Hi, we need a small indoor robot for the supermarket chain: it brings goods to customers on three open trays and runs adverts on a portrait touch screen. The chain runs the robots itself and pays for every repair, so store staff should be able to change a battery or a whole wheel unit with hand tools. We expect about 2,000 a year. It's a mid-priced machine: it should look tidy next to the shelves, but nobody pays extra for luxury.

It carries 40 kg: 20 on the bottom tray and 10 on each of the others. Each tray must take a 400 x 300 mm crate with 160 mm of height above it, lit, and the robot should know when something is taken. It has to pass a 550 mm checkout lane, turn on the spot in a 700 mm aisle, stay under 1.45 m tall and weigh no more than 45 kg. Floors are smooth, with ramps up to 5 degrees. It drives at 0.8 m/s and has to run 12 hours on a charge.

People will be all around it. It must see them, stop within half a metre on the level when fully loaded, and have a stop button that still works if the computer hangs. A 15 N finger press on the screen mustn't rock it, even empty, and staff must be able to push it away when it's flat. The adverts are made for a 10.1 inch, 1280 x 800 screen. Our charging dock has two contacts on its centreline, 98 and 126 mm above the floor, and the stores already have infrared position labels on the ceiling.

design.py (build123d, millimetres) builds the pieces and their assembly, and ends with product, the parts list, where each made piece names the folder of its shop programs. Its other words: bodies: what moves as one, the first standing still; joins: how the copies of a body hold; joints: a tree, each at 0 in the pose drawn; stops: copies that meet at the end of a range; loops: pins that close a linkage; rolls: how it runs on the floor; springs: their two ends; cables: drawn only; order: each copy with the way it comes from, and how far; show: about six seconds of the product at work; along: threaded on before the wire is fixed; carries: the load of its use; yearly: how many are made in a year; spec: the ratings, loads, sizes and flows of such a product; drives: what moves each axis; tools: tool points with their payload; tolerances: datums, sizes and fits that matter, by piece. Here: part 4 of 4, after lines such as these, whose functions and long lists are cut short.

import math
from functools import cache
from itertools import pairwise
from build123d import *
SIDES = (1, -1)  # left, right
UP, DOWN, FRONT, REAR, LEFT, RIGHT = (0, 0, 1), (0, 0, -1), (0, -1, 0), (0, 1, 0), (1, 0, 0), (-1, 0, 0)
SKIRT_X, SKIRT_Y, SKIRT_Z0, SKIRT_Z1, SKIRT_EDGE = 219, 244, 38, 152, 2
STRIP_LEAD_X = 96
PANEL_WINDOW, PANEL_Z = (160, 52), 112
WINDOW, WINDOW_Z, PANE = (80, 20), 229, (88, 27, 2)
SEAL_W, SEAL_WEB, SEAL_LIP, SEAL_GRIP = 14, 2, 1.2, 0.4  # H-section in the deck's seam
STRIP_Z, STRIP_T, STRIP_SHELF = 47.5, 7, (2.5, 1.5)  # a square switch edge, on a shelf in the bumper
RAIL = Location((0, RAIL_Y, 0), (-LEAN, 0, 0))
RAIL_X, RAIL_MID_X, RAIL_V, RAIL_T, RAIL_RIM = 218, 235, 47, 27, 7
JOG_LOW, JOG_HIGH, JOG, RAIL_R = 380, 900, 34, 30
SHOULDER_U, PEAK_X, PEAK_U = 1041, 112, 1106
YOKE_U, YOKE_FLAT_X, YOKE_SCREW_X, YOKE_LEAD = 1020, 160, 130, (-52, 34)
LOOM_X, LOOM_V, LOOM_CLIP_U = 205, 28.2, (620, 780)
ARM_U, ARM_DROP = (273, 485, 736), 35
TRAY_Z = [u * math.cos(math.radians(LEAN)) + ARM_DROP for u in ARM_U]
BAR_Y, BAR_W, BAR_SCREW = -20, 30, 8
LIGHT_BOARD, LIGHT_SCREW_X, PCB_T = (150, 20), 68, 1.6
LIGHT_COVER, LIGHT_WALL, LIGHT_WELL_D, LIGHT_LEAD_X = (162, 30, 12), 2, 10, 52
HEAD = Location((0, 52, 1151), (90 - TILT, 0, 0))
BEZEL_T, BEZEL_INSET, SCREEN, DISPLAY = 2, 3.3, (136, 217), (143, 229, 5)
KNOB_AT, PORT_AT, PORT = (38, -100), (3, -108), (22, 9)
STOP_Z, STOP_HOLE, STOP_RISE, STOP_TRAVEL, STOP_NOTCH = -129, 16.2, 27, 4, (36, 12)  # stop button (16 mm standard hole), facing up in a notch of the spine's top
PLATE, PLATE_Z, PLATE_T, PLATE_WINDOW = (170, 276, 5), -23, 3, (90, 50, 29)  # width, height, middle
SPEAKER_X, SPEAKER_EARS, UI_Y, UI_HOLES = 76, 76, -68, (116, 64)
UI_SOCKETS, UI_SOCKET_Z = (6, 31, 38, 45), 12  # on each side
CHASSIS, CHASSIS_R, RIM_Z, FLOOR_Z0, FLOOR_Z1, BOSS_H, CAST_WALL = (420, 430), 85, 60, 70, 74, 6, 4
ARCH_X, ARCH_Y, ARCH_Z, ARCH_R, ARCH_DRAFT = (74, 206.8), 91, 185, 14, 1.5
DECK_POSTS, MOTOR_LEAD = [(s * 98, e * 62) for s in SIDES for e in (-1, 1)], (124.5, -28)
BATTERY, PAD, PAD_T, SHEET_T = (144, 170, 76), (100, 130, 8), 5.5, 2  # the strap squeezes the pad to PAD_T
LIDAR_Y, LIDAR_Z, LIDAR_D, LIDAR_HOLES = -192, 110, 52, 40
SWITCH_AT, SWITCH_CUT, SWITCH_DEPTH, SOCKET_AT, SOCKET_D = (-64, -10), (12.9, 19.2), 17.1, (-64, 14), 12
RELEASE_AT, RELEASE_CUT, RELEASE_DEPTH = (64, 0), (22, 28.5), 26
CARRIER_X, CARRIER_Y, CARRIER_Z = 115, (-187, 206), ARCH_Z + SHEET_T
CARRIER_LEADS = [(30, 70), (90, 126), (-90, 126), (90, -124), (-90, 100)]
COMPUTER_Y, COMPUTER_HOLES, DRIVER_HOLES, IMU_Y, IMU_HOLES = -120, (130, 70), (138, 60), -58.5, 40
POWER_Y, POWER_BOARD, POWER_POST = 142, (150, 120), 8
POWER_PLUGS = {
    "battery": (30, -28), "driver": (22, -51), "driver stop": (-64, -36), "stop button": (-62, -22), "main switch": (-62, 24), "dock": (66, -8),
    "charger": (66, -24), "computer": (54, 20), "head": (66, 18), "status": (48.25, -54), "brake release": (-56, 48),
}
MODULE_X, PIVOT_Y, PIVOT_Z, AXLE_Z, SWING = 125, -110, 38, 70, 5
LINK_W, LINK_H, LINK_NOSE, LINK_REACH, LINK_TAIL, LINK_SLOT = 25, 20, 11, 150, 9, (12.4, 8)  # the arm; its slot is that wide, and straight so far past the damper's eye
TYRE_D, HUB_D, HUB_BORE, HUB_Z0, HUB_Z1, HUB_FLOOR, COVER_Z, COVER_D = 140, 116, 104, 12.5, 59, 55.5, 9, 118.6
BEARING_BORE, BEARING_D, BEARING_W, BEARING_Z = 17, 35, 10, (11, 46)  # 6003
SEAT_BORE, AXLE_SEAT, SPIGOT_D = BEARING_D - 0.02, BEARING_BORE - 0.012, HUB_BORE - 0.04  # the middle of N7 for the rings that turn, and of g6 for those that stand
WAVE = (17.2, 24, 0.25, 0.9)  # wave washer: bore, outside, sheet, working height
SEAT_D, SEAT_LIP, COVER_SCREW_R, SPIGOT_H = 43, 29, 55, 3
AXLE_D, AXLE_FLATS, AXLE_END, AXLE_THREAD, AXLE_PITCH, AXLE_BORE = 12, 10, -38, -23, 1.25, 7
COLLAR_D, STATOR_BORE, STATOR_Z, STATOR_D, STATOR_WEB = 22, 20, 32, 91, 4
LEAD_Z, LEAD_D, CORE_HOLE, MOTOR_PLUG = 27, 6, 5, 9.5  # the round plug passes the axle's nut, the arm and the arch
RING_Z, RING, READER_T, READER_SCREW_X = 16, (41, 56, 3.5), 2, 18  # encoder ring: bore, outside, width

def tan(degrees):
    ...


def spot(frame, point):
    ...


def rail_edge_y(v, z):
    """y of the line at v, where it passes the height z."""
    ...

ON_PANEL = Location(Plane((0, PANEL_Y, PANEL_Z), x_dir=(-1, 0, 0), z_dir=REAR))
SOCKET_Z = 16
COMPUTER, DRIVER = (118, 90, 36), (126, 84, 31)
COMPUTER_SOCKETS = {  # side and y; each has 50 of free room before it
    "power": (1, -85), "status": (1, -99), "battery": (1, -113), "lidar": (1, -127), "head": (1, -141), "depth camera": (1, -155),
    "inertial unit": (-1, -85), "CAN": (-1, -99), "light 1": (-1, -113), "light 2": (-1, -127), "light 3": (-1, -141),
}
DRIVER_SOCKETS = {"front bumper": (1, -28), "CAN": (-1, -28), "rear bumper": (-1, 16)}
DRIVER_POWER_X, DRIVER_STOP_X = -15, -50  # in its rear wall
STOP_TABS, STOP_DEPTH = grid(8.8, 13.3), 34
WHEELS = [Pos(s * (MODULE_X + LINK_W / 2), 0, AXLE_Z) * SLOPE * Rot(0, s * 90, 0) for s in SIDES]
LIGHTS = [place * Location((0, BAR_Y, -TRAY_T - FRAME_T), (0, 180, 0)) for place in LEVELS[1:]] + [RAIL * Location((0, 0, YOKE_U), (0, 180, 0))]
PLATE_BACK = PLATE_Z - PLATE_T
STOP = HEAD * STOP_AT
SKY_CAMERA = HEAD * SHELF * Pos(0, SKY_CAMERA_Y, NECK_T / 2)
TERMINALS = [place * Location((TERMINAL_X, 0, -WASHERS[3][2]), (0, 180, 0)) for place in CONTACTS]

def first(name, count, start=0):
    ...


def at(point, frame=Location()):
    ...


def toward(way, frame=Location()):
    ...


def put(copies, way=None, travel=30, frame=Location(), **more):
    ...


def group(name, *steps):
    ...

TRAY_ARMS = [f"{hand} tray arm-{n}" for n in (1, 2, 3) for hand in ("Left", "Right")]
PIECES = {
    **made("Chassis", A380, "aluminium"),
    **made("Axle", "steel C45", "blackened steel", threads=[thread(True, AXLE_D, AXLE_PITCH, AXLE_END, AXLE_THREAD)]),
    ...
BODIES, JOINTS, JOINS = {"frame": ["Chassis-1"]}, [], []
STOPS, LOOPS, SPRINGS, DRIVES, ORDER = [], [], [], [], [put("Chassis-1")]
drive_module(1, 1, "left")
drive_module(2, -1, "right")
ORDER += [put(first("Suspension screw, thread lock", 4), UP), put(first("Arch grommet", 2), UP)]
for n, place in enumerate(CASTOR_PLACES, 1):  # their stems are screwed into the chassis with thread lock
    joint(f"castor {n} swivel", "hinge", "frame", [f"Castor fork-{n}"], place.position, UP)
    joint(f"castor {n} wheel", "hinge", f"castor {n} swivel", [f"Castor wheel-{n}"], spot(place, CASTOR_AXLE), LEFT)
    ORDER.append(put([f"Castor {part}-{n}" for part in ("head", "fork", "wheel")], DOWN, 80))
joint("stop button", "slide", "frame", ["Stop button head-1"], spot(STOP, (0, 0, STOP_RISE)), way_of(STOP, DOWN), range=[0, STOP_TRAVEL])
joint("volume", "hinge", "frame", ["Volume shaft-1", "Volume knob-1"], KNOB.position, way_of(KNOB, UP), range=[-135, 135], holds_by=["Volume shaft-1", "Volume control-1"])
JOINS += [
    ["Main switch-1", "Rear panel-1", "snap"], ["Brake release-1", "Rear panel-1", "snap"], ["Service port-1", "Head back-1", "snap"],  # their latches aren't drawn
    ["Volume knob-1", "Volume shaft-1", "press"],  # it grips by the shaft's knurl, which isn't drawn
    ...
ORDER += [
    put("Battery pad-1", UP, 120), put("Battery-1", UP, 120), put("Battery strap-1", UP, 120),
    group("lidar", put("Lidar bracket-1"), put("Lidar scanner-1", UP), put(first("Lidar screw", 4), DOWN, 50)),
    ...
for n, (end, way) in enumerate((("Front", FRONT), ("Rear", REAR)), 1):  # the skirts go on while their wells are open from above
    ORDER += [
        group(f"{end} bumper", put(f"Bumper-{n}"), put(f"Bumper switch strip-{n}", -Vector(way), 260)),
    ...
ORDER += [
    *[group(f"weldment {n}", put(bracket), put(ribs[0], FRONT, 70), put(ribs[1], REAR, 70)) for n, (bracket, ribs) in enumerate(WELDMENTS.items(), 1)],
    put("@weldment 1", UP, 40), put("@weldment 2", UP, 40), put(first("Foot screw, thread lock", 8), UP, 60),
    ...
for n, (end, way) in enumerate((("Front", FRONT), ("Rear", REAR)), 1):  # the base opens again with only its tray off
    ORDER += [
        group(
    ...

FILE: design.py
ORDER += [
    put("@Front cover", FRONT, 330), put("Deck seal-1", path=[toward((0, SEAL_W, 0)), toward((0, 0, 30))]), put("@Rear cover", REAR, 330),
    put(first("Deck washer", 8), UP), put(first("Deck screw", 8), UP),
]
for k, tray_copy in enumerate(("Bottom tray-1", "Tray-1", "Tray-2")):  # from the bottom up, so that each screw is driven from above or from the side
    n = k + 1
    for m, way in ((2 * k, RIGHT), (2 * k + 1, LEFT)):
        ORDER += [
            put(f"Arm shim-{m + 1}", way), put(TRAY_ARMS[m], way), put(first("Arm pin", 2, 2 * m), way, 90), put(first("Arm screw, nylon patch", 2, 2 * m), way, 90),
            group(f"nut strip {m + 1}", put(f"Nut strip-{m + 1}"), put(first("Frame nut", 2, 2 * m), DOWN)),
        ]
    ORDER += [
        *([put(f"Arm grommet-{k}", LEFT, 90)] if k else []),
        group(
            f"frame {n}", put(f"Tray bar-{n}"), put(f"Tray beam-{2 * k + 1}", LEFT), put(f"Tray beam-{2 * k + 2}", RIGHT),
            put(first("Bar screw", 2, 4 * k), LEFT, 40), put(first("Bar screw", 2, 4 * k + 2), RIGHT, 40),
            *([put(f"@light {k}", DOWN), put(first("Light screw", 2, 2 * k - 2), DOWN)] if k else []),
        ),
        put(f"@frame {n}", UP, 40), *[put(f"@nut strip {m}", path=[toward((0, 0, -5)), toward((0, -300, 0))]) for m in (2 * n - 1, 2 * n)],
        put(first("Frame screw, thread lock", 4, 4 * k), UP),
        put(tray_copy, path=[toward((0, 0, 10)), toward((0, -460, 0))]), put(first("Tray screw", 4, 4 * k), UP), *([put(f"Tray mat-{k}", UP)] if k else []),
    ]


def lead(d, *corners, moving=None):
    """A cable through the corners, each bent to over three diameters; up to its second bend it may ride on a moving body."""
    corners = [Vector(corner) for corner in corners]
    ways = [(b - a).normalized() for a, b in pairwise(corners)]
    points = [(corners[0], ways[0])]
    for corner, before, after in zip(corners[1:], ways, ways[1:]):
        reach = BEND * d * tan(before.get_angle(after) / 2)
        points += [(corner - before * reach, before), (corner + after * reach, after)]
    points.append((corners[-1], ways[-1]))
    through = [[moving if moving and k < 4 else "frame", at(point), toward(way)] for k, (point, way) in enumerate(points)]
    return {"d": d, "finish": "black rubber", "through": through}


def plug(name, z=236, pin=0):
    """Into a plug of the power board, from above; pin is the place along its row."""
    x, y = POWER_PLUGS[name]
    return [(x, POWER_Y + y + pin, height) for height in (z, CARRIER_Z + POWER_POST + PCB_T + 6)]


def to_computer(name, reach):
    """Into a socket of the computer, from reach beside the middle."""
    side, y = COMPUTER_SOCKETS[name]
    return [(side * x, y, PLUG_Z) for x in (reach, COMPUTER[0] / 2 - 3)]

def to_driver(name, reach):
    side, y = DRIVER_SOCKETS[name]
    return [(side * x, y, PLUG_Z) for x in (reach, DRIVER[0] / 2 - 3)]


def behind_panel(place, *depths):
    return [spot(ON_PANEL, (*place, -depth)) for depth in depths]


def in_rail(*points):
    return [spot(RAIL, point) for point in points]


def in_head(*points):
    return [spot(HEAD, point) for point in points]


def up_rail(x, v, z, top=PEAK_U):
    """From the height z in the base, round the edge of the foot bracket and up beside the beam."""
    step = math.copysign(RAIL_MID_X - RAIL_X, x)
    jogs = [(x, v, JOG_LOW), (x + step, v, JOG_LOW + JOG), (x + step, v, JOG_HIGH), (x, v, JOG_HIGH + JOG)]
    return [(x, rail_edge_y(v, z), z), *in_rail(*[point for point in jogs if point[2] < top])]


def to_controller(x, y):
    """Into a socket of the head controller, from above."""
    z = PLATE_BACK - UI_SOCKET_Z
    return in_head((x, y, z), (x, UI_Y + UI_HOLES[1] / 2, z))


def motor_lead(side, hand):
    """Its jacket ends in the axle's bore; from there the cores turn singly, each in a glass-fibre sleeve, to the windings and the encoder."""
    (x, y), jacket_z = MOTOR_LEAD, LEAD_Z - 8
    start, wall = MODULE_X + LINK_W / 2 + jacket_z, ARCH_X[0] + 7.5
    loop = [(wall, 0, AXLE_Z), (wall, -62, AXLE_Z + 4), (wall + 8, -62, 125), (x, y, 135)]  # runs toward the pivot, and rolls as the arm swings
    way = [(start, 0, AXLE_Z), *loop, (x, y, 218), (88, 0, PLUG_Z), (60, 0, PLUG_Z)]
    cores = [[(x, 0.8, jacket_z), (x, 0.8, LEAD_Z), (x, 29, LEAD_Z)] for x in (-1.6, 0, 1.6)] + [[(0, -1, jacket_z), (0, -1, LEAD_Z), (0, -22, LEAD_Z)]]
    tails = [lead(1.5, *[spot(WHEELS[side < 0], point) for point in core], moving=f"{hand} arm") for core in cores]
    return [lead(LEAD_D, *[(side * x, y, z) for x, y, z in way], moving=f"{hand} arm"), *tails]


def light_lead(level):
    """From the computer up the right rail to the light and camera over that load space."""
    socket = to_computer(f"light {level + 1}", 76)[::-1]
    x, y, z = -LOOM_X - 3.1 * (level - 1), socket[0][1], PLUG_Z + 7 + 3.5 * level
    base = [*socket, (-100, y, z), (x, y, z)]
    inside = [spot(LIGHTS[level], (LIGHT_LEAD_X, y, 5.5)) for y in (YOKE_LEAD[1], 8)]
    if level == 2:
        over = in_rail((x, -LOOM_V, 1036), (-150, -LOOM_V, 1056), (*YOKE_LEAD, 1056))
        return lead(3, *base, *up_rail(x, -LOOM_V, z), *over, *inside)
    u = ARM_U[level + 1]
    out = in_rail((x - RAIL_MID_X + RAIL_X, -LOOM_V, u), (-180, -LOOM_V, u))
    return lead(3, *base, *up_rail(x, -LOOM_V, z, u), *out, *inside)


def strip_end(end):
    """From the front (-1) or rear (1) switch edge in through the skirt's notch."""
    return [(-end * STRIP_LEAD_X, end * y, STRIP_Z + STRIP_T / 2) for y in (SKIRT_Y - 4.5, 228)]


BEND, PLUG_Z, LOOM_Z = 3.3, CARRIER_Z + SOCKET_Z, 212

# Battery rail: 25.9 V (29.4 full) from the pack, 15 A fuse on the power board. It is charged at 5 A from the dock contacts
#   or the charge socket, each through its own diode, and a 7 A fuse. The pack reports charge, current and temperature on its data line.
# Motor rail: the battery rail through two relays in series, 8 A rated and 15 A peak, to the wheel driver; either one cuts it off alone.
#   Behind them a third relay bridges the 15 ohm precharge resistor, once the rail is up. Each hub motor has one lead from its own
#   channel of the driver, with phases, Hall sensors and encoder. There is no friction brake and no fan.
# Brake: the driver holds and brakes. When the motor rail has been cut off and drained, a fourth relay (16 A) puts 0.39 ohm across it,
#   which the turning motors feed through the driver's diodes, with 15 A at most. Nothing shorts the driver's phases.
# Brake release, in the rear panel: one pole takes that resistor off, so that the robot can be pushed with or without power;
#   the other opens the supply of the stop button, so that it can't drive while it is released.
# 12 V rail: converter behind a 4 A fuse and the main switch, 3 A, for computer, lidar, tray lights and head.
# 5 V rail: converter behind the same fuse and switch, 2 A, for the USB of the base's cameras and inertial unit, through the computer.
# Stop button: each contact feeds the coil of one of the two relays, which a capacitor of its own holds in for 1.2 s after the press.
#   One also feeds the driver's stop input, which ramps down at 1 m/s2, in 0.8 s.
# Bumper edges: each goes to a bumper input of the driver, which blocks travel that way without the computer.
# Computer: CAN to the driver; lidar, depth camera, inertial unit, the pack's data line, three lights with their cameras; data to the head.
#   From the board it reads the motor rail, the link between the two relays, stop line, dock and charger: it reports a welded relay,
#   and doesn't drive while plugged in.
# Head controller: display, two speakers, ceiling camera, volume control and service port.
# All but the dock leads have several cores. They are laid before the covers go on, and their plugs aren't drawn
PACK_X, PACK_Y, PACK_Z = *CARRIER_LEADS[0], FLOOR_Z1 + PAD_T + BATTERY[2] - 3
CABLES = [
    lead(5.5, (PACK_X - 1.5, PACK_Y, PACK_Z), (PACK_X - 1.5, PACK_Y, 236), *plug("battery")),
    lead(3, (PACK_X + 3.5, PACK_Y, PACK_Z), (PACK_X + 3.5, PACK_Y, 228), (45, 20, 228), (86, -50, 238), (86, -96, 238), *to_computer("battery", 86)),
    lead(5.5, (DRIVER_POWER_X, 39, PLUG_Z), (DRIVER_POWER_X, 53, PLUG_Z), (-8, 66, 236), *plug("driver")),
    lead(3, (DRIVER_STOP_X, 39, PLUG_Z), (DRIVER_STOP_X, 56, PLUG_Z), (DRIVER_STOP_X, 72, 222), *plug("driver stop", 222)),
    *motor_lead(1, "left"), *motor_lead(-1, "right"),
    lead(4, *to_driver("CAN", 87)[::-1], *to_computer("CAN", 87)),
    lead(4, *to_computer("power", 76)[::-1], (76, -70, 243), (40, 40, 243), (40, 130, 243), *plug("computer", 243)),
    lead(3, *to_computer("status", 81)[::-1], (81, -90, 225), (81, -50, 225), (52, 0, 222), *plug("status", 222)),
    lead(4, *behind_panel(SWITCH_AT, SWITCH_DEPTH, 38), (30, 170, 88), (-87, 128, 88), (-87, 128, 226), *plug("main switch", 226)),
    lead(6, *behind_panel(RELEASE_AT, RELEASE_DEPTH, 60), (*CARRIER_LEADS[4], PANEL_Z), (*CARRIER_LEADS[4], 240), *plug("brake release", 240)),
    lead(3, *behind_panel(SOCKET_AT, 18.5, 43), (64, 160, PANEL_Z), (64, 123, PANEL_Z), (92, 123, PANEL_Z), (92, 123, 228), *plug("charger", 228)),
    *[
        lead(2.5, *[spot(terminal, p) for p in ((9.5, 0, 2), (25, 0, 2), (25, 0, 50))], (x, 128, terminal.position.Z), (x, 128, top), *plug("dock", top, pin))
        for terminal, x, top, pin in zip(TERMINALS, (88, 91), (220, 224), (-2, 2))
    ],
    lead(4, (0, LIDAR_Y + 24, LIDAR_Z + 18), (0, -145, LIDAR_Z + 18), (90, -127, LIDAR_Z + 18), *to_computer("lidar", 90)),
    lead(3, (37, CARRIER_Y[0] - 8, WINDOW_Z), (76, CARRIER_Y[0] - 8, WINDOW_Z), *to_computer("depth camera", 76)),
    lead(3, (-12, IMU_Y, PLUG_Z), (-80, IMU_Y, PLUG_Z), *to_computer("inertial unit", 80)),
    lead(3, *strip_end(-1), (STRIP_LEAD_X, -228, 100), (90, -121, 100), (90, -121, 196), (88, -80, 196), *to_driver("front bumper", 86)),
    lead(3, *strip_end(1), (-STRIP_LEAD_X, 228, 100), (-92, 123, 100), (-92, 123, PLUG_Z), *to_driver("rear bumper", 86)),
    *[light_lead(level) for level in range(3)],
    *[lead(3, *[spot(light, p) for p in ((LIGHT_LEAD_X, 11, 5.5), (24, 11, 5.5), (16, 3, 3.8), (10, 3, 3.8))]) for light in LIGHTS],  # on to the cameras
    lead(  # 12 V for the head
        4, *plug("head", 236)[::-1], (60, 40, 236), (130, 40, LOOM_Z), (LOOM_X, 40, LOOM_Z), *up_rail(LOOM_X, LOOM_V, LOOM_Z),
        *in_rail((LOOM_X, LOOM_V, 1036), (140, LOOM_V, 1068), (20, 12, 1068)), *in_head((20, -30, -108), (31, 2, -100)), *to_controller(31, 2),
    ),
    lead(  # data for the head
        4, *to_computer("head", 90)[::-1], (120, -141, LOOM_Z), (LOOM_X, -104, LOOM_Z), *up_rail(LOOM_X, -LOOM_V, LOOM_Z),
        *in_rail((LOOM_X, -LOOM_V, 1036), (140, -LOOM_V, 1068), (60, -14, 1068), (-20, -14, 1068)), *in_head((-20, -30, -102), (-31, 2, -100)), *to_controller(-31, 2),
    ),
    lead(  # stop button
        4, *plug("stop button", 230)[::-1], (-62, 40, 230), (-130, 40, LOOM_Z), (-LOOM_X, 40, LOOM_Z), *up_rail(-LOOM_X, LOOM_V, LOOM_Z),
        *in_rail((-LOOM_X, LOOM_V, 1036), (-140, LOOM_V, 1068), (-5, 12, 1068)), *in_head((-5, -30, -108), (-5, 56, -112)), *[spot(STOP, (*STOP_TABS[3], z)) for z in (-STOP_DEPTH - 16, 2 - STOP_DEPTH)],
    ),
    lead(3, *in_head((6, PLATE_WINDOW[2], -BEZEL_T - DISPLAY[2])), *to_controller(6, PLATE_WINDOW[2])),  # display
    lead(3, spot(SKY_CAMERA, (-6, -13, 12)), spot(SKY_CAMERA, (-6, -41, 12)), *to_controller(-6, 66)),
    lead(3, *in_head((-43, KNOB_AT[0], KNOB_AT[1] + 8), (-43, KNOB_AT[0], -76)), *to_controller(-38, 10)),
    lead(3, *in_head((41, PORT_AT[0] + PORT[0] / 2, PORT_AT[1]), (38, 30, PORT_AT[1])), *to_controller(38, 30)),
    *[lead(3, *in_head((s * (SPEAKER_X - 8), 22, PLATE_BACK - UI_SOCKET_Z)), *to_controller(s * 45, 22)) for s in SIDES],
]


def fit(d, z, size, **more):
    return {"at": [d / 2, 0, z], "size": size, **more}


def seat(d, z, size):
    return fit(d, z + BEARING_W / 2, size, position=0.03, ra=0.8)


def shoulder(d, z):
    """One of the four faces that set the gap of the wave washer."""
    return {"at": [d / 2, 0, z], "place": 0.04}


def toleranced(face, register, *features):
    return {"general": "ISO 2768-mK", "datums": [face, register], "features": list(features)}


RIM, REGISTER_Z = [0, COVER_SCREW_R, HUB_Z0], HUB_Z0 + SPIGOT_H / 2
TOLERANCES = {
    "Wheel hub": toleranced(
        RIM, [HUB_BORE / 2, 0, REGISTER_Z], fit(HUB_BORE, REGISTER_Z, "H7"), seat(SEAT_BORE, BEARING_Z[1], "JS7"), shoulder(SEAT_LIP + 3, BEARING_Z[1] + BEARING_W),
    ),
    "Wheel cover": toleranced(
        RIM, [SPIGOT_D / 2, 0, REGISTER_Z], fit(SPIGOT_D, REGISTER_Z, "js7"), seat(SEAT_BORE, BEARING_Z[0], "JS7"), shoulder(SEAT_LIP + 3, BEARING_Z[0]),
        fit(RING[0] - 0.04, RING_Z + 2, "js8", position=0.05),
    ),
    "Axle": toleranced(
        [0, (AXLE_D + BEARING_BORE) / 4, 0], [AXLE_SEAT / 2, 0, BEARING_Z[0] / 2], *[seat(AXLE_SEAT, z, "js6") for z in BEARING_Z],
        fit(STATOR_BORE + 0.04, STATOR_Z + 6, "js6", position=0.03), fit(COLLAR_D, STATOR_Z - 1, "h9"),
        shoulder(COLLAR_D - 2, BEARING_Z[0] + BEARING_W + WAVE[3]), shoulder(BEARING_BORE + 1, BEARING_Z[1]),
    ),
}
TRAY_LOADS = (("Bottom tray-1", 20), ("Tray-1", 10), ("Tray-2", 10))

product = {
    "name": "Tray delivery and advertising robot",
    "yearly": 2000,
    "pieces": PIECES,
    "bodies": BODIES,
    "joins": JOINS,
    "joints": JOINTS,
    "stops": STOPS,
    "loops": LOOPS,
    "springs": SPRINGS,
    "drives": DRIVES,
    # It also steers and turns on the spot, by the difference of its two wheels
    "rolls": {"along": toward(FRONT), "wheels": [["left wheel", "Tyre-1"], ["right wheel", "Tyre-2"], *[[f"castor {n} wheel", f"Castor wheel-{n}"] for n in (1, 2, 3, 4)]]},
    "tools": [{"on": copy, "at": at((0, BAR_Y, z)), "payload_kg": kg} for (copy, kg), z in zip(TRAY_LOADS, TRAY_Z)],
    "carries": [{"on": [copy], "newtons": 10 * kg} for copy, kg in TRAY_LOADS],
    "tolerances": TOLERANCES,
    "cables": CABLES,
    "order": ORDER,
    "show": [
        {"move": {"roll": 900}, "seconds": 2.4},
        {"light": True, "move": {"volume": 100}, "seconds": 0.8},
        {"move": {"roll": 850, **{f"castor {n} swivel": 180 for n in (1, 2, 3, 4)}}, "seconds": 0.6},
        {"move": {"roll": 0}, "seconds": 1.6},
        {"move": {"stop button": STOP_TRAVEL}, "seconds": 0.3},
    ],
    "spec": {"size": [500, 470, 1300], "grams": 40000, "volts": 25.9, "watts": 35, "run_hours": 12},
}
